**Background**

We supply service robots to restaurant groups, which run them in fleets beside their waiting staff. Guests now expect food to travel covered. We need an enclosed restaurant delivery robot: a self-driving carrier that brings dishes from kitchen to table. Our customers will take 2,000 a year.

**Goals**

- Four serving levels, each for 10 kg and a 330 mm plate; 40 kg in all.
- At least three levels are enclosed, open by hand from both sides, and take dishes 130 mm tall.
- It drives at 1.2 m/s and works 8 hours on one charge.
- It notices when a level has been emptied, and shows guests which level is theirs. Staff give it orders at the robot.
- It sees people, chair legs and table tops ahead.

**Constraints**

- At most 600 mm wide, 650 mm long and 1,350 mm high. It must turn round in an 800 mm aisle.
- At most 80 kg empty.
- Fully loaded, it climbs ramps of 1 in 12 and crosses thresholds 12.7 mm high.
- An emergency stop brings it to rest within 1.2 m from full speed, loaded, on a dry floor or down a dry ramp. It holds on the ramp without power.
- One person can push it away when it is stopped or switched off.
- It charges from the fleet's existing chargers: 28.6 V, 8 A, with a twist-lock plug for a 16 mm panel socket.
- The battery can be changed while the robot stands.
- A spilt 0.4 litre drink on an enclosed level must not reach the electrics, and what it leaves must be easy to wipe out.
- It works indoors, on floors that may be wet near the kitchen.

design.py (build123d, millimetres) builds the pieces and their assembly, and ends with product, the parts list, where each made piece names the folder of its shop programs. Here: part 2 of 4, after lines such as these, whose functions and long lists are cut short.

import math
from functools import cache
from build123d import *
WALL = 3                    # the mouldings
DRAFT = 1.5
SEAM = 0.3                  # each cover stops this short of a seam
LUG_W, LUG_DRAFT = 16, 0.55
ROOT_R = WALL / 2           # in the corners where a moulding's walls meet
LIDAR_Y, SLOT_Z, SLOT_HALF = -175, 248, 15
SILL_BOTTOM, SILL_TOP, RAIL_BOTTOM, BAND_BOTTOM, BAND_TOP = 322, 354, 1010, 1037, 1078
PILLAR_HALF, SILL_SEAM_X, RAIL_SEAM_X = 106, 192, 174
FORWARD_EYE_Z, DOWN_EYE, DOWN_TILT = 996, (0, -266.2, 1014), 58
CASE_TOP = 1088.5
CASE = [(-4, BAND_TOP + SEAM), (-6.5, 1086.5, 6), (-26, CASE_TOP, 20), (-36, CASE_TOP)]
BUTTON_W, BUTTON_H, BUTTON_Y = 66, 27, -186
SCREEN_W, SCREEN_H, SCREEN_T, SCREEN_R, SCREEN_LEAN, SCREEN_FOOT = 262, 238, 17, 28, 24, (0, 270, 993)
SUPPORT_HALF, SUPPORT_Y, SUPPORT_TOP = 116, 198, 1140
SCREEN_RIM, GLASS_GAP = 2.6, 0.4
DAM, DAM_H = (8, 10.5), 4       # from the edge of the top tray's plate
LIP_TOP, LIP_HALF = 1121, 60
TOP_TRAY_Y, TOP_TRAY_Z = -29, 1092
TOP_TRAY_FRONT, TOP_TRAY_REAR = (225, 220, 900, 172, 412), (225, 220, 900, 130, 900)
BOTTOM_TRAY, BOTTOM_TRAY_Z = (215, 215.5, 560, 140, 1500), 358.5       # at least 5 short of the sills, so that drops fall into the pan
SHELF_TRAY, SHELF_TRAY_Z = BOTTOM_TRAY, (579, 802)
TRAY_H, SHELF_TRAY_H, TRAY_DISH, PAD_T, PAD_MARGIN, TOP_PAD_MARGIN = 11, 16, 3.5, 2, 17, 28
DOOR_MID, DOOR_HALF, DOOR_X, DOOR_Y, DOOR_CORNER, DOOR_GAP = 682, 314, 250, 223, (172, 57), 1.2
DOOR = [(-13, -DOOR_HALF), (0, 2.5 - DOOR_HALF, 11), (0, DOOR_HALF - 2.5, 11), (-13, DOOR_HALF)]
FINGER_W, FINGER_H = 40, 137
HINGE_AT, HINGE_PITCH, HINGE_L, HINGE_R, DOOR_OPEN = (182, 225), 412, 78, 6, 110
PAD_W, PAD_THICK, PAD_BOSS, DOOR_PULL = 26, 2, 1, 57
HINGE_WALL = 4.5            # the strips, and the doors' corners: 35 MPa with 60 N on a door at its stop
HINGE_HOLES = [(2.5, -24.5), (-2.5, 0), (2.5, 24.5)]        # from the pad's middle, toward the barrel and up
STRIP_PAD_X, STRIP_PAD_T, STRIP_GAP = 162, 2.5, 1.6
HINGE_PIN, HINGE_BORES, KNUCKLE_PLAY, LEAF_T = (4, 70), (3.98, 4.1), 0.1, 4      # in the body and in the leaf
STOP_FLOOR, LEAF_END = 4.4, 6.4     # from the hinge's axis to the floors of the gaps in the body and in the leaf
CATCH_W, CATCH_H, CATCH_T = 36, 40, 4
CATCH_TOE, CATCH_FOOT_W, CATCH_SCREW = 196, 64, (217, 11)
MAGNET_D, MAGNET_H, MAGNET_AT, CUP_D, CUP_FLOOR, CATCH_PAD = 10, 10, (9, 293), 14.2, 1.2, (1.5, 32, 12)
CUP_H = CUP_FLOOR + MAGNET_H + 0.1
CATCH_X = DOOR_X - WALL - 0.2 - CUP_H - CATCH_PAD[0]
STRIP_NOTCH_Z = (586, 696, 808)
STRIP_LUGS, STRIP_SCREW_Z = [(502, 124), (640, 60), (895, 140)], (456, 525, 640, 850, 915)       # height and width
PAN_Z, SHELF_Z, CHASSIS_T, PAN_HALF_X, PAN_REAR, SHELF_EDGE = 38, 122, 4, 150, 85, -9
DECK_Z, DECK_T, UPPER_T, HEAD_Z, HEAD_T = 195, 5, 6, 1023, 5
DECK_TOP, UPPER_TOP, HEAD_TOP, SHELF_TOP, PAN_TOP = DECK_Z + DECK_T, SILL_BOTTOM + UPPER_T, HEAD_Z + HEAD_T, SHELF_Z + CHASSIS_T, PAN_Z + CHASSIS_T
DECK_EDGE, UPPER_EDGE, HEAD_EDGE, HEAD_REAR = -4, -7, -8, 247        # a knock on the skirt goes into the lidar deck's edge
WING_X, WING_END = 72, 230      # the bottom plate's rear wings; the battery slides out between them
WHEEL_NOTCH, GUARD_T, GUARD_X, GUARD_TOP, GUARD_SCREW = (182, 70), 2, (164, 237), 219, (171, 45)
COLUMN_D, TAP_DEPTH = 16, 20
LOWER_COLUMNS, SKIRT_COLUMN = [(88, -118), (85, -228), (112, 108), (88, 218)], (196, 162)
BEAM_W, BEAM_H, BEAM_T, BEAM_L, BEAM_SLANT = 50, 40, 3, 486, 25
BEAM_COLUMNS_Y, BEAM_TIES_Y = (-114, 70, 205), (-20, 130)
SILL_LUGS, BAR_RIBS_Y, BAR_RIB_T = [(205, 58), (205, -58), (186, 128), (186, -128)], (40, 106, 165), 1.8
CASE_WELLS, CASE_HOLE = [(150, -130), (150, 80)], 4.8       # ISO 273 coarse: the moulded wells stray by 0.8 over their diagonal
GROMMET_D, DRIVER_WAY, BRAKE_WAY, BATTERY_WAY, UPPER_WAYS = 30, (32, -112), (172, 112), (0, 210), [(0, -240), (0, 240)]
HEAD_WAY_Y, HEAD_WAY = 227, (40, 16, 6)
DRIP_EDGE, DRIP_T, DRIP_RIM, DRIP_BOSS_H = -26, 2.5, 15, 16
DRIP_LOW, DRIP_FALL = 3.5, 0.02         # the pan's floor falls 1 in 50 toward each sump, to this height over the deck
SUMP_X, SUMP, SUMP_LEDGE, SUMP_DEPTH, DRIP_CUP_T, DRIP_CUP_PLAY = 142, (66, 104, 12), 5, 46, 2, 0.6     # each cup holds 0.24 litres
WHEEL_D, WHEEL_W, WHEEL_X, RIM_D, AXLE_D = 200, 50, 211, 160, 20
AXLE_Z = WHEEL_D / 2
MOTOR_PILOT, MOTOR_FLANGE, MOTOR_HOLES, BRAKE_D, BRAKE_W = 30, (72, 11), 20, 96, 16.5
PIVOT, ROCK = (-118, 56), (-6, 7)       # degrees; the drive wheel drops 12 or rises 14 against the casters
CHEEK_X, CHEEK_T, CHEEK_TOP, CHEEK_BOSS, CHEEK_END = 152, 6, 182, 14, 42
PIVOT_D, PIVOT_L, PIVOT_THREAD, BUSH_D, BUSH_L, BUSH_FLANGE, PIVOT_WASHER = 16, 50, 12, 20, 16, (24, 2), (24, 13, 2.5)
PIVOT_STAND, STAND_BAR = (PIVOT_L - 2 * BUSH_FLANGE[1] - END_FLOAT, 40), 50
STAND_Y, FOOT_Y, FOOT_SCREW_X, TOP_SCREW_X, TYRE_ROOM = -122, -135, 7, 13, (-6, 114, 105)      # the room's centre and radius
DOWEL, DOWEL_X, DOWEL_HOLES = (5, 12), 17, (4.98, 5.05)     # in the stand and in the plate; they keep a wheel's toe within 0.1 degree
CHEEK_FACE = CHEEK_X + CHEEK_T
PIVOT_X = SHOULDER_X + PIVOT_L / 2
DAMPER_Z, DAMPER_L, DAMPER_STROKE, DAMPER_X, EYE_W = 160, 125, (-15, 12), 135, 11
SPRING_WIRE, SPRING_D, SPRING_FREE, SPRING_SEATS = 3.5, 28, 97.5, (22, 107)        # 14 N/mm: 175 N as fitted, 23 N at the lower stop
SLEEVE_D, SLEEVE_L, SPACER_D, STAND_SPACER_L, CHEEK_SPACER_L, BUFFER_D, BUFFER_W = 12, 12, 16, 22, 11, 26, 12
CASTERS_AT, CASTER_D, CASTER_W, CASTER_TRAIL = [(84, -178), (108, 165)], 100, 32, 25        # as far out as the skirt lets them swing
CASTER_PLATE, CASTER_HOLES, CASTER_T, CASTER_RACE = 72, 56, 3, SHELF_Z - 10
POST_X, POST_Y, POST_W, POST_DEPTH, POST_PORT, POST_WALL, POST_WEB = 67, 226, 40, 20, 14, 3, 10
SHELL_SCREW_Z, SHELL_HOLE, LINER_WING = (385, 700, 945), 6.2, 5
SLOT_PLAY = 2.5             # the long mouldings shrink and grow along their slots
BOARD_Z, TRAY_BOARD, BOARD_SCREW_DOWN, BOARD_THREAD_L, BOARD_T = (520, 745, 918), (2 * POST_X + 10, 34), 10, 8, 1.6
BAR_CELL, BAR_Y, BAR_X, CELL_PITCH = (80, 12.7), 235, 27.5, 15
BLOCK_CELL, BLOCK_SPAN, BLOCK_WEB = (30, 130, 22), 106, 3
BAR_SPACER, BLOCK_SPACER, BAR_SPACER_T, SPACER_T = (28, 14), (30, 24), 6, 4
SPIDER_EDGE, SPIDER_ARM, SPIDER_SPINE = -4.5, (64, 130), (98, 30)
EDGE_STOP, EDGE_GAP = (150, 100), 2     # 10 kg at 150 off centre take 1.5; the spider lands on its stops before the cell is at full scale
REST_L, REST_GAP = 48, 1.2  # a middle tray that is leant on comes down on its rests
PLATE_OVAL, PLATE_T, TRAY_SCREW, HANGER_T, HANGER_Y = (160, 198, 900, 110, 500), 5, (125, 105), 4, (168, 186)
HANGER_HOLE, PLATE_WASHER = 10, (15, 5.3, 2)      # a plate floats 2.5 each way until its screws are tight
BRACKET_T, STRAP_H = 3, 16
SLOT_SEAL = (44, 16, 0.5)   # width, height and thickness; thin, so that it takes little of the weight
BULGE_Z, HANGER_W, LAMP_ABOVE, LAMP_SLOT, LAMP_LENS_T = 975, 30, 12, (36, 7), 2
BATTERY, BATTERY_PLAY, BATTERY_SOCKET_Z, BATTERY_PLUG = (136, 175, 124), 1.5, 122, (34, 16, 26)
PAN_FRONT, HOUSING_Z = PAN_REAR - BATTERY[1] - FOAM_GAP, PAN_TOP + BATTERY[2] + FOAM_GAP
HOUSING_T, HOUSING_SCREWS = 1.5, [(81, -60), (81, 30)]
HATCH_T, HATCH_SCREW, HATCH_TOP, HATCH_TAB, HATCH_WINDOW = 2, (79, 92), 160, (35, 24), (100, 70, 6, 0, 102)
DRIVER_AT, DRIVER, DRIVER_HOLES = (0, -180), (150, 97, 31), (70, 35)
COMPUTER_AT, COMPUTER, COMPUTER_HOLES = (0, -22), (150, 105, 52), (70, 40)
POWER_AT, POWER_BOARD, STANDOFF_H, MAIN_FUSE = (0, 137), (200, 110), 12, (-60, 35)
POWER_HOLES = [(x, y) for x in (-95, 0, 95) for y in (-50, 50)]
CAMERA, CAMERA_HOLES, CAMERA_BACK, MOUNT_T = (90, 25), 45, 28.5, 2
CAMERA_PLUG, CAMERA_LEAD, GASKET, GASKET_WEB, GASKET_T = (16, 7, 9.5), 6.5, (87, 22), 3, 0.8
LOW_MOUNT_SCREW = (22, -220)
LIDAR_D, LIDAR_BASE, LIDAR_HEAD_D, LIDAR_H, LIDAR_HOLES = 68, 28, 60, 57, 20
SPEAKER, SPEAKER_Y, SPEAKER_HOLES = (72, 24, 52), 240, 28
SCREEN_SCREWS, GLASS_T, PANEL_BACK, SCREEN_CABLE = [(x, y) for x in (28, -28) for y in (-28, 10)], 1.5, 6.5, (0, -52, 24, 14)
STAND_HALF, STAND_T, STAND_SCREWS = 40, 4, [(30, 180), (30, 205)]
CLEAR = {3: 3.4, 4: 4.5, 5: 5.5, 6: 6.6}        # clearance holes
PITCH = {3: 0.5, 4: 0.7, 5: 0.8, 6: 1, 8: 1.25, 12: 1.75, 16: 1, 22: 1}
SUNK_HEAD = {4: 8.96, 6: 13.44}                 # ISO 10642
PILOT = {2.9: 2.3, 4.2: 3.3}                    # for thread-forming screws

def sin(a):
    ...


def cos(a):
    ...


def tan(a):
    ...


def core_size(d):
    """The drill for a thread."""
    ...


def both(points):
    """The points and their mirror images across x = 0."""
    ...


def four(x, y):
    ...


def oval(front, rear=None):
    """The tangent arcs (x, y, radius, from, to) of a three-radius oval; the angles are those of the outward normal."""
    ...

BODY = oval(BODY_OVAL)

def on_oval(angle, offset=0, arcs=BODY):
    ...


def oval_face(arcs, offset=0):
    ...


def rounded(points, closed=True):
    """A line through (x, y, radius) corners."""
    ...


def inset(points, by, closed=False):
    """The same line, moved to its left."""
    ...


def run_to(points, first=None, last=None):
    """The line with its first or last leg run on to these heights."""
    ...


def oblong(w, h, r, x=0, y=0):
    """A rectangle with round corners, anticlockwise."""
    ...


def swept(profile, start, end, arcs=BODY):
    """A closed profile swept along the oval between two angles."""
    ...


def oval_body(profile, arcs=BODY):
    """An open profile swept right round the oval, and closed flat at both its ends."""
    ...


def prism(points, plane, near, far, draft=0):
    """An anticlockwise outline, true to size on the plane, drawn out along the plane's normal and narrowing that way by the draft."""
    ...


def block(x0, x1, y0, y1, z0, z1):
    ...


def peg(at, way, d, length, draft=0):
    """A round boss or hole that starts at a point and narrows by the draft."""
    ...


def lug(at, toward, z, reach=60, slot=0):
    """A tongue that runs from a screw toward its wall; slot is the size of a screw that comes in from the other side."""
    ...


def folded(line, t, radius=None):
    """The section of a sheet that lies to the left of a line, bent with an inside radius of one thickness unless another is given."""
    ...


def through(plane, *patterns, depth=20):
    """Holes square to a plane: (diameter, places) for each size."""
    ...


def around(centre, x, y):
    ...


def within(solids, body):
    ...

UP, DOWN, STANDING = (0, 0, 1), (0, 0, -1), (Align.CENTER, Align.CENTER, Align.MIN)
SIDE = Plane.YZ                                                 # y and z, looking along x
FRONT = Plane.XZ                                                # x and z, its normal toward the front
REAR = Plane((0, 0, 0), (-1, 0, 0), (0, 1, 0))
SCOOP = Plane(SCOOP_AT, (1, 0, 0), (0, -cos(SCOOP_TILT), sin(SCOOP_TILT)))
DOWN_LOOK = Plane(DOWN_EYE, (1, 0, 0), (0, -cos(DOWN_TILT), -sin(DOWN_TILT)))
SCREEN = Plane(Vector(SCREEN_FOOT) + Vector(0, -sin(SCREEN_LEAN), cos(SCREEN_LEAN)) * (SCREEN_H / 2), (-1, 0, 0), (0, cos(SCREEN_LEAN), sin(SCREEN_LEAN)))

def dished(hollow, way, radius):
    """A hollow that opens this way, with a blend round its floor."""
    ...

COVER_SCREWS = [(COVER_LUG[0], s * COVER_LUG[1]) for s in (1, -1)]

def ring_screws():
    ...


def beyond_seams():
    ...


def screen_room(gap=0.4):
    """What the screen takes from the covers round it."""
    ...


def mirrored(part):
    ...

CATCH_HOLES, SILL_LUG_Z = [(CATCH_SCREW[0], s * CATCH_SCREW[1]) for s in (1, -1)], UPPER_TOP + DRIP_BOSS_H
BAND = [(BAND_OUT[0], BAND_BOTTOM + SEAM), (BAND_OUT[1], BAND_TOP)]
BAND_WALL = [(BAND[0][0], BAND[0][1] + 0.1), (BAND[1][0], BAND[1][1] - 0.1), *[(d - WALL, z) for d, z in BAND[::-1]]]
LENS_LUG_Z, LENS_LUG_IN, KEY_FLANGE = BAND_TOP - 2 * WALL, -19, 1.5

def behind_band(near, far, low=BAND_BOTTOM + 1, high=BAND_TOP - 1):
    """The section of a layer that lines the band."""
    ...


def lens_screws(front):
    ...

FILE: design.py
def lens_lugs(front):
    return within([lug(p, -90 if front else 0, LENS_LUG_Z, 30, 2.9) for p in lens_screws(front)], oval_body([(d - WALL / 2, z) for d, z in BAND]))


def make_front_lens():
    with BuildPart() as lens:
        add(swept(BAND_WALL, 220, 320))
        add(beyond_seams()[0].moved(Pos(0, 0, 40)), mode=Mode.SUBTRACT)
        add(beyond_seams()[1].moved(Pos(0, 0, 40)), mode=Mode.SUBTRACT)
        add(lens_lugs(True))
    return lens.part


def button_cut(gap, draft=0.7):
    return prism(oblong(BUTTON_W + 2 * gap, BUTTON_H + 2 * gap, 11 + gap, BUTTON_Y, (BAND_BOTTOM + BAND_TOP) / 2), SIDE.offset(210), -45, 45, draft)


def make_left_lens():
    with BuildPart() as lens:
        add(swept(BAND_WALL, -60, 75))
        add([block(0, RAIL_SEAM_X + SEAM, -300, 0, 1000, 1100), block(0, SCREEN_W / 2 + 1, 0, 300, 1000, 1100), button_cut(0.3)], mode=Mode.SUBTRACT)
        add(lens_lugs(False))
    return lens.part


def make_right_lens():
    return mirrored(make_left_lens())


def make_left_key():
    """The touch key's cap in the band's corner; its flange is bonded behind the lens."""
    with BuildPart() as key:
        add(swept(behind_band(0, KEY_FLANGE), -60, -15).intersect(button_cut(3.5, 0)).solid())
        add(swept(BAND_WALL, -60, -15).intersect(button_cut(0)).solid())
    return key.part


def make_right_key():
    return mirrored(make_left_key())


def make_top_case():
    inner = run_to(inset(CASE, WALL), CASE[0][1])
    def support(wall):
        return prism(oblong(2 * (SUPPORT_HALF - wall), 80 - 2 * wall, 10 - wall, 0, SUPPORT_Y + 40), Plane.XY.offset(CASE_TOP), -1 - 2 * wall, SUPPORT_TOP - CASE_TOP - wall, DRAFT)
    wells, lenses = both(CASE_WELLS), lens_screws(True) + both(lens_screws(False))
    with BuildPart() as case:
        add(oval_body([*inner[::-1], *CASE]))
        add(support(0).intersect(block(-200, 200, 0, 240, CASE_TOP - 1, 1200)).solid())
        fillet(case.edges(Select.NEW).sort_by(Axis.Y)[0], ROOT_R)
        add([dished(support(WALL), DOWN, ROOT_R), screen_room()], mode=Mode.SUBTRACT)
        # A dam under the top tray keeps spills from the screw wells and from the opening for the tray's block
        dam = [oval_body([(d, CASE_TOP - 1), (d + lean, CASE_TOP + DAM_H)], oval(PLATE_OVAL)) for d, lean in zip(DAM, (0.3, -0.3))]
        add(Pos(0, TOP_TRAY_Y) * dam[1].cut(dam[0]))
        fillet(case.edges(Select.NEW), ROOT_R)
        add([peg((x, y, HEAD_TOP), UP, 17, CASE_TOP - HEAD_TOP - 1, -2) for x, y in wells])
        fillet(case.edges(Select.NEW), ROOT_R)
        add([peg((x, y, LENS_LUG_Z + WALL), UP, 6, CASE_TOP - LENS_LUG_Z - 2 * WALL, -1) for x, y in lenses])
        add([dished(peg((x, y, HEAD_TOP + WALL), UP, 12, CASE_TOP - HEAD_TOP, -2), UP, ROOT_R) for x, y in wells], mode=Mode.SUBTRACT)
        add([peg((x, y, HEAD_TOP - 1), UP, CASE_HOLE, 5) for x, y in wells], mode=Mode.SUBTRACT)
        add([peg((x, y, LENS_LUG_Z + WALL), UP, PILOT[2.9], 9, 0.5) for x, y in lenses], mode=Mode.SUBTRACT)
        add(prism(oblong(38, 38, 4, 0, TOP_TRAY_Y), Plane.XY.offset(CASE_TOP), -5, 1), mode=Mode.SUBTRACT)
    return case.part


def make_screen_housing():
    """The display is screwed on four bosses, and ribs widen the ledge under its glass."""
    outline, ledge = oblong(SCREEN_W, SCREEN_H, SCREEN_R), SCREEN_T - GLASS_T
    x, y = SCREEN_W / 2 - 6, SCREEN_H / 2 - 6
    ribs = [oblong(1.6, 7, 0, u, v) for along_x in (30, 85) for u, v in four(along_x, y)] + [oblong(7, 1.6, 0, u, v) for along_y in (25, 75) for u, v in four(x, along_y)]
    with BuildPart() as housing:
        add(prism(outline, Plane.XY, 0, SCREEN_T, -1))
        fillet(housing.edges().group_by(Axis.Z)[0], 3)
        add(dished(prism(inset(outline, SCREEN_RIM + 1.7, True), Plane.XY, WALL, SCREEN_T, -1), UP, ROOT_R), mode=Mode.SUBTRACT)
        add(prism(inset(outline, SCREEN_RIM, True), Plane.XY, ledge, SCREEN_T + 1), mode=Mode.SUBTRACT)
        add([prism(rib, Plane.XY.offset(ledge), WALL - 1 - ledge, 0, 1) for rib in ribs])
        add([peg((u, v, PANEL_BACK), DOWN, 9, PANEL_BACK - 1, -2) for u, v in SCREEN_SCREWS])
        with BuildSketch():
            with Locations(*SCREEN_SCREWS):
                Circle(CLEAR[4] / 2)
            with Locations(SCREEN_CABLE[:2]):
                SlotOverall(*SCREEN_CABLE[2:])
        extrude(amount=PANEL_BACK, mode=Mode.SUBTRACT)
    return housing.part


# ---------------------------------------------------------------- Trays
def tray_body(arcs, height, wall=0):
    """A floor with a rolled rim, or the room under it; z = 0 is the rim's lower edge."""
    floor = height - TRAY_DISH
    return oval_body(run_to(inset([(0, 0), (-2, height, 4 + wall / 3), (-11, height, 3.5 + wall / 2), (-15, floor, 3), (-22, floor)], wall), -wall), arcs)


def plate_z(rim_z, height=SHELF_TRAY_H):
    """The underside of the plate that carries a tray."""
    return rim_z + height - TRAY_DISH - WALL - PLATE_T


def countersunk(at, d, depth):
    return [peg(at, DOWN, CLEAR[d], depth), peg(at, DOWN, SUNK_HEAD[d], (SUNK_HEAD[d] - CLEAR[d]) / 2 + 0.1, 45)]


def tray_holes(height):
    return [hole for x, y in four(*TRAY_SCREW) for hole in countersunk((x, y, height - TRAY_DISH), 4, WALL)]


def make_shelf_tray():
    with BuildPart() as tray:
        add(tray_body(oval(SHELF_TRAY), SHELF_TRAY_H))
        add([tray_body(oval(SHELF_TRAY), SHELF_TRAY_H, WALL), *tray_holes(SHELF_TRAY_H)], mode=Mode.SUBTRACT)
        for s in (1, -1):       # the hangers and the rests pass under the rim
            for x, w in ((s * BAR_X, HANGER_W + 8), *both([(POST_X, COLUMN_D + 6)])):
                add(prism(oblong(w, 30, 0, x, -s * SHELF_TRAY[1]), Plane.XY, -1, plate_z(0) + 1, 3), mode=Mode.SUBTRACT)
    return tray.part


def make_bottom_tray():
    """Its rim lies round the spider's arms, and it lifts off them for washing and for the drip cups."""
    with BuildPart() as tray:
        add(tray_body(oval(BOTTOM_TRAY), TRAY_H))
        add(tray_body(oval(BOTTOM_TRAY), TRAY_H, WALL), mode=Mode.SUBTRACT)
    return tray.part


def make_top_tray():
    arcs, top = oval(TOP_TRAY_FRONT, TOP_TRAY_REAR), LIP_TOP - TOP_TRAY_Z
    def lip(wall):
        crown = (top - 0.7, ROOT_R + wall) if wall else (top, 4)
        section = run_to(inset([(-3.2, 3), (-8, *crown), (-19, *crown), (-27, 3)], wall), 3 - wall, 3 - wall)
        side = [(LIP_HALF + 62, -3), (LIP_HALF + 19, TRAY_H + 2, 25), (LIP_HALF, top - 0.6, 12)]
        face = inset([*side, *[(-x, *rest) for x, *rest in side[::-1]]], wall)
        return swept(section, 225, 315, arcs).intersect(prism(run_to(face, -6, -6), FRONT, 140, 240)).solid()
    with BuildPart() as tray:
        add(tray_body(arcs, TRAY_H))
        add(lip(0))
        fillet([e for e in tray.edges(Select.NEW) if e.length > 2 * LIP_HALF], ROOT_R)
        add([tray_body(arcs, TRAY_H, WALL), lip(WALL), *tray_holes(TRAY_H)], mode=Mode.SUBTRACT)
    return tray.part


def tray_pad(arcs, margin):
    with BuildPart() as pad:
        with BuildSketch():
            add(oval_face(arcs, -margin))
        extrude(amount=PAD_T)
    return pad.part


def make_top_pad():
    return tray_pad(oval(TOP_TRAY_FRONT, TOP_TRAY_REAR), TOP_PAD_MARGIN)


def make_shelf_pad():
    return tray_pad(oval(SHELF_TRAY), PAD_MARGIN)


def sump_outline(out, x=0):
    return inset(oblong(*SUMP, x), -out, True)


SUMP_SEAT = UPPER_TOP + DRIP_T


def make_drip_pan():
    """A closed pan under all three inner trays. Its floor falls to two sumps, which hang through the upper deck and take the drip cups; walls and chimneys stand round all that passes it."""
    rim, seat = UPPER_TOP + DRIP_RIM, Plane.XY.offset(SUMP_SEAT)
    notches = [oblong(2 * POST_X + POST_W + 10, 100, 4, 0, s * (DOOR_Y + 50)) for s in (1, -1)] + [oblong(BLOCK_CELL[0] + 8, BLOCK_CELL[1] + 10, 3, 0, BLOCK_SPAN / 2)]
    bosses = [((x, y, UPPER_TOP), CLEAR[d] + 0.8) for d, places in ((4, both(SILL_LUGS)), (6, four(*EDGE_STOP))) for x, y in places]
    def tub(wall):
        low = UPPER_TOP + DRIP_LOW + wall
        funnel = turned([(0, low + 20 * DRIP_FALL), (20, low + 20 * DRIP_FALL), (300, low + 300 * DRIP_FALL), (300, rim + 5), (0, rim + 5)])
        body = oval_body([(DRIP_EDGE - wall - 0.3, UPPER_TOP), (DRIP_EDGE - wall, rim + wall)]).intersect(block(0, 300, -300, 300, 0, 400)).solid().intersect(Pos(SUMP_X, 0) * funnel).solid()
        body = body.fuse(prism(sump_outline(SUMP_LEDGE + DRIP_T - wall, SUMP_X), seat, wall - DRIP_T, 8, -DRAFT), prism(sump_outline(DRIP_T - wall, SUMP_X), seat, wall - DRIP_T - SUMP_DEPTH, 1, -DRAFT))
        return body.fuse(body.mirror(Plane.YZ)).cut(*[prism(inset(n, -wall, True), Plane.XY.offset(rim), -DRIP_RIM - 1, wall + 1, DRAFT) for n in notches])
    with BuildPart() as pan:
        add(tub(0))
        add(tub(DRIP_T), mode=Mode.SUBTRACT)
        for (x, y, z), bore in bosses:
            foot = DRIP_LOW + DRIP_T / 2 + DRIP_FALL * math.hypot(abs(x) - SUMP_X, y)
            add([peg((x, y, z + foot), way, bore + 5.2, length, 1) for way, length in ((DOWN, foot), (UP, DRIP_BOSS_H - foot))])
        add([peg(p, UP, bore, DRIP_BOSS_H, 1) for p, bore in bosses], mode=Mode.SUBTRACT)
    return pan.part


def make_drip_cup():
    """It hangs in a sump by its flange, under the level of the pan's floor, and two fingers lift it out by its web; z = 0 is the flange's seat."""
    t, play, floor = DRIP_CUP_T, DRIP_CUP_PLAY, 1 - SUMP_DEPTH
    with BuildPart() as cup:
        add([prism(sump_outline(-play), Plane.XY, floor, 1, -DRAFT), prism(sump_outline(SUMP_LEDGE - play), Plane.XY, 0, t, -DRAFT)])
        fillet(cup.edges().group_by(Axis.Z)[0], 5)
        room = prism(sump_outline(-play - t), Plane.XY, floor + t, t + 1, -DRAFT)
        add(room.fillet(5 - t, room.edges().group_by(Axis.Z)[0]), mode=Mode.SUBTRACT)
        half, top = SUMP[0] / 2 - play - t / 2, DRIP_RIM - DRIP_T
        side = [(half + floor * tan(DRAFT), floor + t / 2, 4), (half, 0), (half - 12, top, 5)]
        add(prism([*side, *[(-x, *rest) for x, *rest in side[::-1]]], FRONT, -5, 5).intersect(prism(oblong(SUMP[0], 1.2, 0), Plane.XY.offset(top), floor - top, 0, LUG_DRAFT)).solid())
    return cup.part


# ---------------------------------------------------------------- Doors, drawn at x > 0 and y > 0 with z = 0 at half their height
def door_arcs():
    x, r = DOOR_CORNER
    y, bulge = DOOR_Y - r, DOOR_X - x
    flank = (bulge ** 2 + y ** 2 - r ** 2) / (2 * (bulge - r))
    turn = math.degrees(math.asin(y / (flank - r)))
    return [(DOOR_X - flank, 0, flank, 0, turn), (x, y, r, turn, 90)]


DOOR_ARCS = door_arcs()
DOOR_WALL, THICK_WALL = ([*DOOR, *inset(DOOR, wall)[::-1]] for wall in (WALL, HINGE_WALL))
LEAF = Plane((*on_oval(DOOR_PULL, 0, DOOR_ARCS), 0), (-sin(DOOR_PULL), cos(DOOR_PULL), 0), (cos(DOOR_PULL), sin(DOOR_PULL), 0))     # the middle of a door's pad
STRIP_FACE = Plane((STRIP_PAD_X, DOOR_Y, 0), (1, 0, 0), (0, 1, 0))
LAND = HINGE_WALL + 1.5           # the flat under the hinge's leaf
HINGE_Z = (-HINGE_PITCH / 2, HINGE_PITCH / 2)


def make_door():
    """Its origin is the middle of the hinge pads, with z square to them."""
    first = math.degrees(math.asin(DOOR_GAP / DOOR_ARCS[0][2]))
    with BuildPart() as door:
        add(LEAF.to_local_coords(swept(DOOR_WALL, first, DOOR_ARCS[1][3], DOOR_ARCS)))
        add(LEAF.to_local_coords(swept(THICK_WALL, DOOR_ARCS[1][3], 85, DOOR_ARCS)))
        add(LEAF.to_local_coords(block(150, HINGE_AT[0] + 0.2, 150, 250, -400, 400)), mode=Mode.SUBTRACT)
        add(prism(oblong(20, 800, 0, PAD_W / 2 + 16.2), Plane.XY.offset(-5), -20, 10, -1), mode=Mode.SUBTRACT)
        add(LEAF.to_local_coords(prism(oblong(FINGER_W, FINGER_H, FINGER_W / 2 - 0.1), SIDE, 230, 260)), mode=Mode.SUBTRACT)
        # Two ribs place each magnet's cup
        x, y = DOOR_X - WALL, MAGNET_AT[0]
        plan = LEAF.to_local_coords(prism([(x - 1.6, y - 5), (x + 1, y - 5), (x + 1, y + 11), (x - 1.6, y + 5)], Plane.XY, -DOOR_HALF, DOOR_HALF))
        level = Plane.XY.offset(LEAF.to_local_coords(Vector(x, y)).Z)
        add(within([prism(oblong(600, 1.6, 0, 0, end * MAGNET_AT[1] + s * (CUP_D / 2 + 1.1)), level, -15, 15, -1) for end in (1, -1) for s in (1, -1)], plan))
        with BuildSketch(Plane.XY.offset(-LAND)):
            with Locations(*[(0, z) for z in HINGE_Z]):
                RectangleRounded(PAD_W - 2, HINGE_L, 2)
        extrude(amount=LAND - HINGE_WALL + 0.5)
        with BuildSketch():
            with Locations(*[(PAD_W / 2 + 14.3, z) for z in HINGE_Z]):
                RectangleRounded(30, HINGE_L + 3, 1)
            with Locations(*[(u, z + v) for z in HINGE_Z for u, v in HINGE_HOLES]):
                Circle(CLEAR[3] / 2)
        extrude(amount=15, both=True, mode=Mode.SUBTRACT)
    return door.part


def make_door_pad():
    """The ribbed pad on a door, over the hinge's moving leaf; z = 0 is the door's crown."""
    r = DOOR_CORNER[1]
    def barrel(radius):
        return peg((0, -60, -r), (0, 1, 0), 2 * radius, 120)
    with BuildPart() as pad:
        add(prism(oblong(PAD_W, HINGE_L, 1.5), Plane.XY, -4, 6, 1))
        add(barrel(r + PAD_THICK), mode=Mode.INTERSECT)
        add(within([prism(oblong(PAD_W - 2, 1.6, 0, 0, v), Plane.XY, -2, 5, 1) for _, v in HINGE_HOLES], barrel(r + PAD_THICK + 0.7)))
        add([peg((u, v, -1), UP, 9, 1 + PAD_THICK + PAD_BOSS, 8) for u, v in HINGE_HOLES])
        add([barrel(r), *[peg((u, v, -3), UP, CLEAR[3], 9) for u, v in HINGE_HOLES]], mode=Mode.SUBTRACT)
    return pad.part


def make_strip_pad():
    with BuildPart() as pad:
        with BuildSketch():
            RectangleRounded(PAD_W, HINGE_L, 2)
            with Locations(*HINGE_HOLES):
                Circle(CLEAR[3] / 2, mode=Mode.SUBTRACT)
        extrude(amount=STRIP_PAD_T + 0.5)
        with BuildSketch(Plane.XY.offset(STRIP_PAD_T)):
            RectangleRounded(PAD_W - 3, HINGE_L - 3, 1)
        extrude(amount=1, mode=Mode.SUBTRACT)
    return pad.part


def make_left_strip():
    """The fixed strip between pillar and door, drawn for the front left at its true height."""
    edge, top, bottom = HINGE_AT[0] - STRIP_GAP, DOOR_MID + DOOR_HALF + 2, DOOR_MID - DOOR_HALF - 2
    outline = [(edge, top), (120, top, 30), (PILLAR_HALF + 2, 935, 300), (PILLAR_HALF + 2.5, 485, 400), (143, bottom, 40), (edge, bottom)]
    face, mid = FRONT.offset(DOOR_Y), FRONT.offset(DOOR_Y - WALL)
    with BuildPart() as strip:
        add(prism([(-DOOR_Y - d, DOOR_MID + z, *r) for d, z, *r in THICK_WALL], SIDE, 90, 190))
        add(prism(outline, mid, -14, 6, LUG_DRAFT), mode=Mode.INTERSECT)
        # Three lugs lie on the post; the top one is slotted for the pillar shell's screw
        add([prism(oblong(90, w, 6, POST_X + 26, z), mid, WALL - HINGE_WALL, WALL, LUG_DRAFT) for z, w in STRIP_LUGS])
        notches = [oblong(40, 10, 4.9, POST_X - 15, SHELL_SCREW_Z[-1])] + [oblong(14, 19, 2.5, PILLAR_HALF + 1, z) for z in STRIP_NOTCH_Z]
        notches += [oblong(12, HINGE_L + 3, 1, HINGE_AT[0] - 0.7, DOOR_MID + z) for z in HINGE_Z]
        notches += [oblong(CLEAR[5], CLEAR[5] + SLOT_PLAY, 2.6, POST_X, z) for z in STRIP_SCREW_Z]
        add([prism(n, face, -HINGE_WALL - 1, 1, -LUG_DRAFT) for n in notches], mode=Mode.SUBTRACT)
        pads = [(STRIP_PAD_X + u, DOOR_MID + z + v) for z in HINGE_Z for u, v in HINGE_HOLES]
        add(through(mid, (CLEAR[3], pads), depth=8), mode=Mode.SUBTRACT)
    return strip.part


def make_right_strip():
    return mirrored(make_left_strip())


def make_magnet_cup():
    """Bonded to a door by its rim, it shuts a magnet in; z = 0 is the face that meets the catch's pad."""
    with BuildPart() as cup:
        add(peg((0, 0, CUP_H), DOWN, CUP_D, CUP_H, 1))
        fillet(cup.edges().sort_by(Axis.Z)[0], 1)
        add(peg((0, 0, CUP_FLOOR), UP, MAGNET_D + 0.05, CUP_H, -0.6), mode=Mode.SUBTRACT)
    return cup.part


# The halves of a hinge are extruded along z; y = 0 is the face that is screwed to the strip or the door, and x points to the barrel
HINGE_FACES = [STRIP_FACE.offset(-HINGE_WALL), LEAF.offset(-LAND)]
BARRELS = [(p.X, p.Z) for p in (face.to_local_coords(Vector(*HINGE_AT)) for face in HINGE_FACES)]
KNUCKLE, LEAF_ROOT = HINGE_L / 5, 1 - PAD_W / 2
BODY_GAPS, LEAF_GAPS = (-KNUCKLE, KNUCKLE), (-2 * KNUCKLE, 0, 2 * KNUCKLE)


def hinge_body_section():
    u, v = BARRELS[0]
    with BuildSketch() as section:
        with Locations((u, v)):
            Circle(HINGE_R)
            with Locations((0, 0.3 - STOP_FLOOR)):
                Rectangle(2 * HINGE_R, HINGE_R, align=(Align.CENTER, Align.MAX), mode=Mode.SUBTRACT)
        add(Face(rounded([(LEAF_ROOT, -LEAF_T, 0.5), (u - 1.2, -LEAF_T, 1), (u - 1.2, v), (u - 4.7, v), (u - 4.7, 0, 1), (LEAF_ROOT, 0, 0.5)])))
    return section.sketch


def hinge_leaf_section():
    """Its barrel is relieved where it turns over the floors of the body's gaps, up to an edge that lands on them and stops the door: 1.7 kN on two knuckles with 60 N on the door."""
    u, v = BARRELS[1]
    def polar(r, angle):
        return u + r * cos(angle), v + r * sin(angle)
    down, relief = DOOR_PULL + DOOR_OPEN - 180, STOP_FLOOR - 0.15
    edge = down + math.degrees(math.acos(STOP_FLOOR / HINGE_R))
    with BuildSketch() as section:
        with Locations((u, v)):
            Circle(HINGE_R)
        Polygon((u, v), (u - 4.5, -LEAF_T), polar(12, -60), polar(12, edge), polar(HINGE_R, edge), polar(relief, down), align=None, mode=Mode.SUBTRACT)
        with Locations((u, v)):
            Circle(relief)
        add(Face(rounded([(LEAF_ROOT, -LEAF_T, 0.5), (u - 4.5, -LEAF_T, 1), (u, v), (u - 4, v), (u - LEAF_END, 0, 1), (LEAF_ROOT, 0, 0.5)])))
    return section.sketch

def hinge_half(k, section, gaps):
    with BuildPart() as half:
        extrude(section, HINGE_L / 2, both=True)
        add([*gaps, peg((*BARRELS[k], -HINGE_L), UP, HINGE_BORES[k], 2 * HINGE_L), *through(FRONT, (3, HINGE_HOLES))], mode=Mode.SUBTRACT)
    return half.part


def make_hinge_body():
    half = KNUCKLE / 2
    return hinge_half(0, hinge_body_section(), [block(0, 40, BARRELS[0][1] - STOP_FLOOR, 20, z - half, z + half) for z in BODY_GAPS])


def make_hinge_leaf():
    half = KNUCKLE / 2 + KNUCKLE_PLAY
    return hinge_half(1, hinge_leaf_section(), [block(BARRELS[1][0] - LEAF_END, 40, -20, 20, z - half, z + half) for z in LEAF_GAPS])


# ---------------------------------------------------------------- Chassis
CASTER_SCREWS = [p for centre in both(CASTERS_AT) for p in around(centre, CASTER_HOLES / 2, CASTER_HOLES / 2)]
DRIVER_SCREWS, COMPUTER_SCREWS = around(DRIVER_AT, *DRIVER_HOLES[::-1]), around(COMPUTER_AT, *COMPUTER_HOLES)
STAND_FEET, STAND_DOWELS, STAND_TOPS = (both([(PIVOT_X + s * x, y) for s in (1, -1)]) for x, y in ((FOOT_SCREW_X, FOOT_Y), (DOWEL_X, FOOT_Y), (TOP_SCREW_X, STAND_Y)))
UPPER_COLUMNS, BEAM_TIES = (both([(POST_X, y) for y in row]) for row in (BEAM_COLUMNS_Y, BEAM_TIES_Y))
STANDOFFS = [(POWER_AT[0] + x, POWER_AT[1] + y) for x, y in POWER_HOLES]
DECK_WAYS = [*both([DRIVER_WAY, BRAKE_WAY]), BATTERY_WAY]
PORTS = [(x + s * POST_PORT, y) for x, y in four(POST_X, POST_Y + POST_DEPTH / 2) for s in (1, -1)]
GUARD_SCREWS = [(GUARD_SCREW[0], s * GUARD_SCREW[1]) for s in (1, -1)]
LIDAR_SCREWS, SPEAKER_SCREWS = around((0, LIDAR_Y), LIDAR_HOLES, LIDAR_HOLES), both([(SPEAKER_HOLES, SPEAKER_Y)])


def lug_notches(places):
    """Reliefs for the roots of the covers' lugs, which thicken with their draft."""
    return [oblong(100, 22, 3, x + math.copysign(57, x), y) for x, y in places]


def deck(edge, z, thickness, notches, *patterns):
    with BuildPart() as plate:
        with BuildSketch(Plane.XY.offset(z)):
            add(oval_face(BODY, edge))
            add([Face(rounded(n)) for n in notches], mode=Mode.SUBTRACT)
            for d, places in patterns:
                with Locations(*places):
                    Circle(d / 2, mode=Mode.SUBTRACT)
        extrude(amount=thickness)
    return plate.part


def make_bottom_plate():
    """A low pan for the battery, with an ear for each pivot stand; a shelf that stands on the front casters, and two wings on the rear ones."""
    front, half, slit = PAN_FRONT - CHASSIS_T, BATTERY[0] / 2, PAN_REAR - 13
    line = [(-280, SHELF_Z), (front, SHELF_Z), (front, PAN_Z), (PAN_REAR, PAN_Z), (PAN_REAR, SHELF_Z), (WING_END, SHELF_Z)]
    inner, outer, nose, back = CHEEK_FACE + 2, PIVOT_X + STAND_BAR / 2, FOOT_Y - 11, PAN_FRONT + 12
    ear = prism([(PAN_HALF_X - 1, back), (PAN_HALF_X, back), (inner, back, 4), (inner, nose, 5), (outer, nose, 5), (outer, PAN_FRONT, 5), (WHEEL_NOTCH[0], PAN_FRONT, 6), (WHEEL_NOTCH[0], -55, 12),
                 (PAN_HALF_X - 1, -30)], Plane.XY, PAN_Z, PAN_TOP)
    slits = [oblong(WING_X - half, 40, 1.9, x, slit + 20) for x, _ in both([((WING_X + half) / 2, 0)])]
    slots = [oblong(HATCH_TAB[1] + 1, CHASSIS_T + 0.2, 1, s * HATCH_TAB[0], PAN_REAR + HATCH_T - CHASSIS_T / 2) for s in (1, -1)]
    holes = [(4, DRIVER_SCREWS + both(HOUSING_SCREWS)), (CLEAR[6], CASTER_SCREWS + both(LOWER_COLUMNS) + STAND_FEET), (DOWEL_HOLES[1], STAND_DOWELS)]
    with BuildPart() as plate:
        add(prism(folded(line, CHASSIS_T), SIDE, -PAN_HALF_X, PAN_HALF_X))
        add(block(-WING_X, WING_X, slit + 3, 300, 0, SHELF_TOP + 1), mode=Mode.SUBTRACT)
        add([ear, ear.mirror(Plane.YZ), prism(oblong(2 * half, 40, 3, 0, PAN_REAR - 10), Plane.XY, PAN_Z, PAN_TOP)])
        add(deck(SHELF_EDGE, 0, SHELF_TOP + 1, slits + slots, *holes), mode=Mode.INTERSECT)
        fillet(plate.edges().filter_by(Axis.Z).group_by(Axis.Y)[-1], 5)
        add(through(REAR.offset(PAN_REAR), (4, both([HATCH_SCREW])), depth=2 * CHASSIS_T + 2), mode=Mode.SUBTRACT)
    return plate.part


def make_battery_hatch():
    """It stands behind the battery, with two tabs in the bottom plate and an ear on each of its wings."""
    (tab_x, tab_w), half, (x, z) = HATCH_TAB, BATTERY[0] / 2 - 2, HATCH_SCREW
    side = [(tab_x - tab_w / 2, PAN_TOP), (tab_x - tab_w / 2, PAN_Z, 1.5), (tab_x + tab_w / 2, PAN_Z, 1.5), (tab_x + tab_w / 2, PAN_TOP), (half, PAN_TOP, 2),
            (half, z - 9, 5), (x + 7, z - 9, 5), (x + 7, z + 9, 5), (half, z + 9, 5), (half, HATCH_TOP, 8)]
    with BuildPart() as hatch:
        with BuildSketch(REAR.offset(PAN_REAR)):
            add(Face(rounded([*side, *[(-u, *rest) for u, *rest in side[::-1]]])))
            add(Face(rounded(oblong(*HATCH_WINDOW))), mode=Mode.SUBTRACT)
            with Locations(*both([HATCH_SCREW])):
                Circle(CLEAR[4] / 2, mode=Mode.SUBTRACT)
        extrude(amount=HATCH_T)
    return hatch.part


def make_lidar_deck():
    x, half = WHEEL_NOTCH
    notches = [*[oblong(100, 2 * half, 4, s * (x + 50)) for s in (1, -1)], oblong(144, 100, 6, 0, -279), *lug_notches(both(COVER_SCREWS))]
    return deck(DECK_EDGE, DECK_Z, DECK_T, notches, (CLEAR[6], both(LOWER_COLUMNS) + STAND_TOPS + four(*SKIRT_COLUMN) + UPPER_COLUMNS),
                (4, both([LOW_MOUNT_SCREW, *COVER_SCREWS, *GUARD_SCREWS]) + COMPUTER_SCREWS), (4.2, STANDOFFS), (CLEAR[3], LIDAR_SCREWS + SPEAKER_SCREWS), (GROMMET_D, DECK_WAYS))


def make_wheel_guard():
    """It roofs a wheel's notch in the lidar deck, 3 over the risen tyre and across its whole width, and keeps the leads off the tread."""
    (x, half), (toe, end) = WHEEL_NOTCH, GUARD_X
    def hood(wall):
        side = [(half + 3.4, DECK_TOP), (half + 3, DECK_TOP + 5, 4), (40, GUARD_TOP, 50)]
        arch = inset([*side, *[(-y, *rest) for y, *rest in side[::-1]]], wall)
        ends = [(x - GUARD_T + wall - 1, DECK_TOP - 5), (end + wall + 0.4, DECK_TOP - 5), (end + wall, GUARD_TOP + 5), (x - GUARD_T + wall, GUARD_TOP + 5)]
        return prism(run_to(arch, DECK_TOP - wall, DECK_TOP - wall), SIDE, toe, end + 5).intersect(prism(ends, FRONT, -100, 100)).solid()
    with BuildPart() as guard:
        add([hood(0), prism(oblong(x - 1 - toe, 2 * GUARD_SCREW[1] + 16, 2, (x - 1 + toe) / 2), Plane.XY.offset(DECK_TOP), 0, GUARD_T, DRAFT)])
        add([hood(GUARD_T), *through(Plane.XY.offset(DECK_TOP), (CLEAR[4], GUARD_SCREWS), depth=2 * GUARD_T + 1)], mode=Mode.SUBTRACT)
    return guard.part


def cell_screws(y):
    return both([(CELL_PITCH / 2, y)])


def make_upper_deck():
    with BuildPart() as plate:
        add(deck(UPPER_EDGE, SILL_BOTTOM, UPPER_T, [sump_outline(DRIP_T + 1, s * SUMP_X) for s in (1, -1)], (CLEAR[6], PORTS + cell_screws(BLOCK_SPAN)), (4, both(SILL_LUGS)), (CLEAR[5], both(CATCH_HOLES)),
                 (CLEAR[3], ring_screws()), (6, [(0, 0), *four(*EDGE_STOP)]), (GROMMET_D, UPPER_WAYS)))
        with Locations(*[(x, y, UPPER_TOP) for x, y in UPPER_COLUMNS + BEAM_TIES]):
            CounterSinkHole(CLEAR[6] / 2, SUNK_HEAD[6] / 2, counter_sink_angle=90)
    return plate.part


def make_head_plate():
    notches = [*lug_notches(both(SILL_LUGS)), oblong(2 * POST_X - POST_W - 2, 100, 3, 0, -264), oblong(300, 100, 0, 0, HEAD_REAR + 50), oblong(HEAD_WAY[0] + 4, 100, 6, 0, HEAD_WAY_Y + 40)]
    with BuildPart() as plate:
        add(deck(HEAD_EDGE, HEAD_Z, HEAD_T, notches, (CLEAR[6], PORTS + cell_screws(TOP_TRAY_Y + BLOCK_SPAN)), (4, both(SILL_LUGS + CASE_WELLS)), (CLEAR[5], both(CATCH_HOLES)),
                 (CLEAR[4], both(STAND_SCREWS)), (6, [(0, TOP_TRAY_Y)])))
        with Locations(*[Plane((x, y, HEAD_Z), z_dir=DOWN) for x, y in UPPER_COLUMNS + BEAM_TIES]):
            CounterSinkHole(CLEAR[6] / 2, SUNK_HEAD[6] / 2, counter_sink_angle=90)
    return plate.part


BEAM_HOLES = [(y, x - POST_X) for x, y in PORTS + UPPER_COLUMNS + BEAM_TIES if x > 0]


def make_deck_beam():
    """A channel from post to post, under the upper deck and over the head plate: it holds the posts' ends square. z = 0 is the back of its web."""
    end, top = BEAM_L / 2, BEAM_L / 2 - BEAM_H * tan(BEAM_SLANT)
    with BuildPart() as beam:
        with BuildSketch(FRONT):
            Polygon((-end, 0), (end, 0), (top, BEAM_H), (-top, BEAM_H), align=None)
        extrude(amount=BEAM_W / 2, both=True)
        with Locations((0, 0, BEAM_T)):
            Box(BEAM_L, BEAM_W - 2 * BEAM_T, BEAM_H, align=STANDING, mode=Mode.SUBTRACT)
        with Locations(*BEAM_HOLES):
            Hole(CLEAR[6] / 2)
    return beam.part


def tapped_hole(at, way, d=6, depth=TAP_DEPTH):
    """A blind thread with its drill's run-on and point."""
    core, deep = core_size(d), depth + 4 * PITCH[d]
    section = [(0, 0), (d / 2, 0), (d / 2, depth), (core / 2, depth), (core / 2, deep), (0, deep + core / 2 / tan(59))]
    return Plane(at, z_dir=way) * Solid.revolve(Plane.XZ * Face(rounded(section)), 360, Axis.Z)


def column(length, ends=2):
    with BuildPart() as bar:
        Cylinder(COLUMN_D / 2, length, align=STANDING)
        chamfer(bar.edges().filter_by(GeomType.CIRCLE), 0.5)
        add([tapped_hole((0, 0, 0), UP), tapped_hole((0, 0, length), DOWN)][:ends], mode=Mode.SUBTRACT)
    return bar.part


LOWER_COLUMN_L, UPPER_COLUMN_L, BAY_H, POST_L = DECK_Z - SHELF_TOP, SILL_BOTTOM - BEAM_T - DECK_TOP, DECK_Z - PAN_TOP, HEAD_Z - UPPER_TOP


def make_lower_column():
    return column(LOWER_COLUMN_L)


def make_upper_column():
    return column(UPPER_COLUMN_L)


def make_skirt_column():
    return column(BAY_H)


def make_battery_housing():
    """A tunnel that the battery slides into from the rear."""
    w, foot = BATTERY[0] / 2 + BATTERY_PLAY, HOUSING_SCREWS[0][0] + 7
    line = [(-foot, PAN_TOP), (-w, PAN_TOP), (-w, HOUSING_Z), (w, HOUSING_Z), (w, PAN_TOP), (foot, PAN_TOP)]
    with BuildPart() as housing:
        add(prism(folded(line, HOUSING_T), FRONT, 11 - PAN_REAR, -PAN_FRONT - 10))
        add(through(Plane.XY.offset(PAN_TOP), (CLEAR[4], both(HOUSING_SCREWS))), mode=Mode.SUBTRACT)
    return housing.part


# ---------------------------------------------------------------- Suspension
DAMPER_ENDS = [(PIVOT[0], DAMPER_Z), (PIVOT[0] + DAMPER_L, DAMPER_Z)]       # on the stand and on the rocker
MOTOR_SCREWS = around((0, AXLE_Z), MOTOR_HOLES, MOTOR_HOLES)
BRAKE_X = CHEEK_FACE + MOTOR_FLANGE[1] + BRAKE_W / 2
STAND_THREAD_L = 20


def make_rocker():
    """A flat cheek that carries the motor, the same on both sides. The ends of its window meet the buffer."""
    (y, z), eye = PIVOT, DAMPER_ENDS[1][0]
    outline = [(y - CHEEK_BOSS + 2, z - CHEEK_BOSS - 2, CHEEK_BOSS), (CHEEK_END, AXLE_Z - 30, 25), (CHEEK_END, AXLE_Z + 25, 40), (eye + 12, DAMPER_Z + 13, 12), (y - 40, CHEEK_TOP + 2, 16)]
    swing, play = DAMPER_Z - z, 0.5
    first, last = 90 - ROCK[1] + math.degrees(play / swing), 90 - ROCK[0] - math.degrees(play / swing)
    track = Edge.make_three_point_arc(*[(y + swing * cos(a), z + swing * sin(a)) for a in (first, (first + last) / 2, last)])
    with BuildPart() as rocker:
        with BuildSketch(SIDE):
            add(Face(rounded(outline)))
            add(Face(track.offset_2d(BUFFER_D / 2 + play)), mode=Mode.SUBTRACT)
            for d, places in ((PIVOT_THREAD + 0.2, [PIVOT]), (MOTOR_PILOT + 0.2, [(0, AXLE_Z)]), (CLEAR[6], MOTOR_SCREWS), (8, DAMPER_ENDS[1:])):
                with Locations(*places):
                    Circle(d / 2, mode=Mode.SUBTRACT)
        extrude(amount=CHEEK_T / 2, both=True)
    return rocker.part


def make_pivot_stand():
    """It stands between the bottom plate and the lidar deck, and carries a rocker's bushes, buffer and damper; its back is hollowed for the tyre. One piece serves both sides."""
    half = PIVOT_STAND[0] / 2
    with BuildPart() as stand:
        with Locations((0, STAND_Y, PAN_TOP)):
            Box(*PIVOT_STAND, BAY_H, align=STANDING)
        add(through(SIDE, (BUSH_D, [PIVOT]), (core_size(8), DAMPER_ENDS[:1]), depth=2 * half), mode=Mode.SUBTRACT)      # H7 seats for the bushes
        chamfer(stand.edges().filter_by(GeomType.CIRCLE).group_by(SortBy.RADIUS)[-1], 0.5)
        add(through(SIDE, (2 * TYRE_ROOM[2], [TYRE_ROOM[:2]]), depth=STAND_BAR), mode=Mode.SUBTRACT)
        for s in (1, -1):
            add([peg((s * half, *DAMPER_ENDS[0]), (-s, 0, 0), 8, STAND_THREAD_L), peg((s * DOWEL_X, FOOT_Y, PAN_TOP), UP, DOWEL_HOLES[0], DOWEL[1] - CHASSIS_T + 2),
                 tapped_hole((s * FOOT_SCREW_X, FOOT_Y, PAN_TOP), UP), tapped_hole((s * TOP_SCREW_X, STAND_Y, DECK_Z), DOWN)], mode=Mode.SUBTRACT)
    return stand.part


def make_spring():
    return tube(SPRING_D, SPRING_D - 2 * SPRING_WIRE, SPRING_SEATS[1] - SPRING_SEATS[0])


def tube(outside, inside, length):
    with BuildPart() as ring:
        with BuildSketch():
            Circle(outside / 2)
            Circle(inside / 2, mode=Mode.SUBTRACT)
        extrude(amount=length)
    return ring.part


# ---------------------------------------------------------------- Posts and weighing
def bar_z(rim_z):
    """The underside of the bar cells of a middle tray."""
    return plate_z(rim_z) - HANGER_T - BAR_CELL[1]


REST_Z = [plate_z(z) - REST_GAP - COLUMN_D / 2 for z in SHELF_TRAY_Z]
BRACKET_SCREW_UP = REST_Z[0] - bar_z(SHELF_TRAY_Z[0]) + BAR_SPACER_T       # one screw holds a bracket's end and a rest
BOARD_SCREW_Z, TRAY_BOARD_HOLES = [z - BOARD_SCREW_DOWN for z in BOARD_Z], both([(POST_X, -BOARD_SCREW_DOWN)])
POST_CROSS = [(SHELL_HOLE, SHELL_SCREW_Z), (4, [FORWARD_EYE_Z]), (5, STRIP_SCREW_Z), (CLEAR[6], REST_Z)]


def post_section():
    with BuildSketch() as rooms:
        with Locations(*both([((POST_W - 2 * POST_WALL + POST_WEB) / 4, 0)])):
            Rectangle((POST_W - POST_WEB) / 2 - POST_WALL, POST_DEPTH - 2 * POST_WALL)
        with Locations(*both([(POST_PORT + 3, 0)])):
            SlotOverall(16, 10, mode=Mode.SUBTRACT)
        fillet(rooms.vertices().filter_by(lambda v: abs(v.Y) > 6 or abs(v.X) > POST_PORT + 2), 0.8)
    with BuildSketch() as section:
        RectangleRounded(POST_W, POST_DEPTH, 1.5)
        add(rooms.sketch, mode=Mode.SUBTRACT)
        with Locations(*both([(POST_PORT, 0)])):
            Circle(2.5, mode=Mode.SUBTRACT)
    return section.sketch


def make_post():
    with BuildPart() as post:
        extrude(post_section(), POST_L)
        add([peg((s * POST_PORT, 0, z), way, 6, TAP_DEPTH) for s in (1, -1) for z, way in ((0, UP), (POST_L, DOWN))], mode=Mode.SUBTRACT)
        add(through(FRONT, *[(d, [(0, z - UPPER_TOP) for z in heights]) for d, heights in POST_CROSS], depth=POST_DEPTH), mode=Mode.SUBTRACT)
        add([tapped_hole((0, POST_DEPTH / 2, z - UPPER_TOP), (0, -1, 0), 3, BOARD_THREAD_L) for z in BOARD_SCREW_Z], mode=Mode.SUBTRACT)
    return post.part


def make_cell_bracket():
    """It lies on the outer faces of two posts, and its ledge carries a bar cell between them; z = 0 is the ledge."""
    back, half, t = -POST_Y - POST_DEPTH, POST_X - POST_W / 2 - 2, BRACKET_T
    with BuildPart() as bracket:
        add(prism(folded([(-POST_Y - 1.5, 0), (back, 0), (back, BRACKET_SCREW_UP + STRAP_H / 2)], t), SIDE, -half, half))
        add(prism(oblong(2 * POST_X + 20, STRAP_H, 3, 0, BRACKET_SCREW_UP), FRONT.offset(-back), 0, t))
        add(through(FRONT.offset(-back), (CLEAR[6], both([(POST_X, BRACKET_SCREW_UP)]))), mode=Mode.SUBTRACT)
        add(through(Plane.XY, (CLEAR[5], [(x - BAR_X, y) for x, y in cell_screws(-BAR_Y)]), (4, [(BAR_X, -BAR_Y)])), mode=Mode.SUBTRACT)
    return bracket.part


def make_shelf_rest():
    return column(REST_L, 1)


def spacer(size, d, t):
    with BuildPart() as plate:
        with BuildSketch():
            RectangleRounded(*size, 2)
            with Locations(*cell_screws(0)):
                Circle(CLEAR[d] / 2, mode=Mode.SUBTRACT)
        extrude(amount=t)
    return plate.part


def make_bar_spacer():
    return spacer(BAR_SPACER, 5, BAR_SPACER_T)


def make_block_spacer():
    return spacer(BLOCK_SPACER, 6, SPACER_T)


def make_hanger():
    """From a bar cell's free end, through the liner, to the tray plate."""
    near, far = HANGER_Y[0] - 12, BAR_Y + 7
    with BuildPart() as hanger:
        with BuildSketch():
            with Locations((0, -(near + far) / 2)):
                RectangleRounded(HANGER_W, far - near, 3)
            with Locations(*cell_screws(-BAR_Y)):
                Circle(CLEAR[4] / 2, mode=Mode.SUBTRACT)
            with Locations(*[(0, -y) for y in HANGER_Y]):
                Circle(HANGER_HOLE / 2, mode=Mode.SUBTRACT)
        extrude(amount=HANGER_T)
    return hanger.part


def make_slot_seal():
    """Bonded to a liner, it closes the slot round a hanger; z = 0 is the liner's face."""
    with BuildPart() as seal:
        with BuildSketch():
            RectangleRounded(*SLOT_SEAL[:2], 3)
            Rectangle(HANGER_W, HANGER_T, mode=Mode.SUBTRACT)
        extrude(amount=SLOT_SEAL[2])
    return seal.part


HANGER_SCREWS = [(s * BAR_X, -s * y) for s in (1, -1) for y in HANGER_Y]
BLOCK_Z = HEAD_TOP + SPACER_T + BLOCK_CELL[2]
BLOCK_H = plate_z(TOP_TRAY_Z, TRAY_H) - BLOCK_Z


def make_tray_plate():
    with BuildPart() as plate:
        with BuildSketch():
            add(oval_face(oval(PLATE_OVAL)))
        extrude(amount=PLATE_T)
        with Locations(*four(*TRAY_SCREW)):
            Hole(2)
        with Locations(*HANGER_SCREWS):
            Hole(2.5)
        with Locations(*[(x, y, PLATE_T) for x, y in cell_screws(0)]):
            CounterSinkHole(CLEAR[6] / 2, SUNK_HEAD[6] / 2, counter_sink_angle=90)
    return plate.part


def make_tray_spider():
    """It carries the bottom tray on its load cell, and leaves the drip cups and the pan's floor open. A stop stands under each arm."""
    (near, far), (waist, tip) = SPIDER_ARM, SPIDER_SPINE
    bays = [*[oblong(200, 2 * near, 14, s * (waist + 100)) for s in (1, -1)], *[oblong(300, 200, 25, x, y) for x, y in four(tip + 150, far + 100)]]
    with BuildPart() as spider:
        with BuildSketch() as outline:
            add(oval_face(oval(BOTTOM_TRAY), SPIDER_EDGE))
            add([Face(rounded(bay)) for bay in bays], mode=Mode.SUBTRACT)
            fillet(outline.vertices(Select.LAST).filter_by(lambda v: math.hypot(v.X, v.Y) > 200), 5)
        extrude(amount=PLATE_T)
        with Locations(*[(x, y, PLATE_T) for x, y in cell_screws(0)]):
            CounterSinkHole(CLEAR[6] / 2, SUNK_HEAD[6] / 2, counter_sink_angle=90)
    return spider.part


def make_top_block():
    with BuildPart() as riser:
        Box(BLOCK_CELL[0], BLOCK_CELL[0], BLOCK_H, align=STANDING)
        with Locations(*cell_screws(0)):
            Hole(CLEAR[6] / 2)
    return riser.part


def make_lamp_lens():
    with BuildPart() as lens:
        with BuildSketch():
            RectangleRounded(LAMP_SLOT[0] + 8, LAMP_SLOT[1] + 8, 3)
        extrude(amount=LAMP_LENS_T)
    return lens.part


# ---------------------------------------------------------------- Brackets and boards
FORWARD_LOOK = Plane((0, -POST_Y - CAMERA_BACK, FORWARD_EYE_Z), (1, 0, 0), (0, -1, 0))
CAMERA_SCREWS = both([(CAMERA_HOLES / 2, 0)])


def along(plane, up):
    """The y and z of a point on the plane's upward axis."""
    return tuple(plane.from_local_coords((0, up)))[1:]


def crossing(plane, y=None, z=None):
    """Where that axis reaches this y or z."""
    return along(plane, (y - plane.origin.Y) / plane.y_dir.Y if z is None else (z - plane.origin.Z) / plane.y_dir.Z)


def camera_openings(back):
    """For a camera's two screws and its plug."""
    return [*through(back, (CLEAR[3], CAMERA_SCREWS), depth=6), prism(oblong(CAMERA_PLUG[0] + 2, CAMERA_PLUG[1] + 1.4, 1), back, -3, 3)]


def make_low_mount():
    back = SCOOP.offset(-CAMERA_BACK)
    line = [(LOW_MOUNT_SCREW[1] + 8, DECK_TOP + MOUNT_T), crossing(back, z=DECK_TOP + MOUNT_T), along(back, -10)]
    with BuildPart() as mount:
        add(prism(folded(line, MOUNT_T), SIDE, -32, 32))
        add(camera_openings(back) + through(Plane.XY.offset(DECK_TOP), (CLEAR[4], both([LOW_MOUNT_SCREW]))), mode=Mode.SUBTRACT)
    return mount.part


def make_high_mount():
    """It holds the forward and the down camera between the front posts."""
    back = DOWN_LOOK.offset(-CAMERA_BACK)
    with BuildPart() as mount:
        add(prism(folded([along(back, 10), crossing(back, y=-POST_Y), (-POST_Y, FORWARD_EYE_Z - 10)], MOUNT_T), SIDE, -32, 32))
        add(prism(oblong(2 * POST_X + 20, 20, 3, 0, FORWARD_EYE_Z), FRONT.offset(POST_Y), -MOUNT_T, 0))
        forward = FORWARD_LOOK.offset(-CAMERA_BACK)
        add(camera_openings(back) + camera_openings(forward) + through(forward, (CLEAR[4], both([(POST_X, 0)])), depth=6), mode=Mode.SUBTRACT)
    return mount.part


def make_screen_stand():
    """The head's leads pass through its foot, so it stays on the head plate, and the screen comes off it. The housing's narrower slot keeps the screen's lead off its steel."""
    foot = Plane.XY.offset(HEAD_TOP)
    with BuildPart() as stand:
        add(prism(folded([(STAND_SCREWS[0][1] - 10, HEAD_TOP), crossing(SCREEN, z=HEAD_TOP), along(SCREEN, 18)], STAND_T), SIDE, -STAND_HALF, STAND_HALF))
        add(through(SCREEN, (CLEAR[4], SCREEN_SCREWS), depth=10) + through(foot, (4, both(STAND_SCREWS)), depth=10), mode=Mode.SUBTRACT)
        add([prism(oblong(*HEAD_WAY, 0, HEAD_WAY_Y), foot, -1, STAND_T + 1), prism(inset(oblong(*SCREEN_CABLE[2:], 6, *SCREEN_CABLE[:2]), -1.2, True), SCREEN, -STAND_T - 1, 1)], mode=Mode.SUBTRACT)
    return stand.part


CATCH_DEPTHS = (SILL_TOP - UPPER_TOP, HEAD_Z - RAIL_BOTTOM)


def catch(depth, foot_w):
    """A steel angle that stops two doors and draws their magnets. It is screwed to a deck and passes through the lip of a sill or head rail, where z = 0."""
    shoulders = [prism(oblong(40, 80, 3, s * (CATCH_W / 2 + 20), 40 - 2 * WALL - 0.5), SIDE, CATCH_TOE, CATCH_X + 1) for s in (1, -1)]
    with BuildPart() as angle:
        add(prism(folded([(CATCH_TOE, -depth), (CATCH_X, -depth), (CATCH_X, CATCH_H)], CATCH_T), FRONT, -foot_w / 2, foot_w / 2))
        add([*shoulders, *through(Plane.XY.offset(-depth), (5, CATCH_HOLES), depth=2 * CATCH_T)], mode=Mode.SUBTRACT)
        fillet(angle.edges().filter_by(Axis.X).group_by(Axis.Z)[-1] + angle.edges().filter_by(Axis.Z).group_by(Axis.X)[0], 3)
    return angle.part


def make_catch():
    return catch(CATCH_DEPTHS[0], CATCH_FOOT_W)


def make_head_catch():
    return catch(CATCH_DEPTHS[1], CATCH_W)


def board(size, holes):
    with BuildPart() as bare:
        with BuildSketch():
            RectangleRounded(*size, 2)
            with Locations(*holes):
                Circle(1.6, mode=Mode.SUBTRACT)
        extrude(amount=BOARD_T)
    return bare.part


def make_power_board():
    with BuildPart() as bare:
        add(board(POWER_BOARD, POWER_HOLES))
        with Locations(MAIN_FUSE):      # for the peg of the fuse's holder
            Hole(1.2)
    return bare.part


def make_tray_board():
    return board(TRAY_BOARD, TRAY_BOARD_HOLES)


# ---------------------------------------------------------------- Bought units
def turned(section, plane=Plane.XZ, axis=Axis.Z):
    with BuildPart() as part:
        with BuildSketch(plane):
            add(Face(rounded(section)))
        revolve(axis=axis)
    return part.part


def make_motor_stator():
    """The hub motor's flange, axle and stator; its origin is the wheel's middle, and the flange looks to -x."""
    end, seat, r, flange = CHEEK_X - WHEEL_X, CHEEK_FACE - WHEEL_X, AXLE_D / 2, MOTOR_FLANGE[0] / 2
    back = seat + MOTOR_FLANGE[1]
    with BuildPart() as stator:
        add(turned([(end, 4), (end + 20, 4), (end + 20, 0), (20, 0), (20, r), (16, r), (16, 66), (-16, 66), (-16, r), (back, r), (back, flange), (seat, flange), (seat, MOTOR_PILOT / 2),
                    (end + 0.8, MOTOR_PILOT / 2), (end, MOTOR_PILOT / 2 - 0.8)], Plane.XY, Axis.X))
        add([peg((seat, y, z), (1, 0, 0), 6, MOTOR_FLANGE[1]) for y, z in four(MOTOR_HOLES, MOTOR_HOLES)], mode=Mode.SUBTRACT)
    return stator.part


def make_motor_brake():
    """Springs apply it when its coil is off. Its lever, under the skirt, latches it open when the battery is dead or out; the lever is drawn at rest"""
    half, r = BRAKE_W / 2, BRAKE_D / 2
    with BuildPart() as brake:
        add(turned([(-half, AXLE_D / 2), (half, AXLE_D / 2), (half, r, 2), (-half, r, 2)], Plane.XY, Axis.X))
        add(Rot(-12, 0, 0) * prism(oblong(80, 12, 5, r + 30), SIDE, -2, 2))
    return brake.part
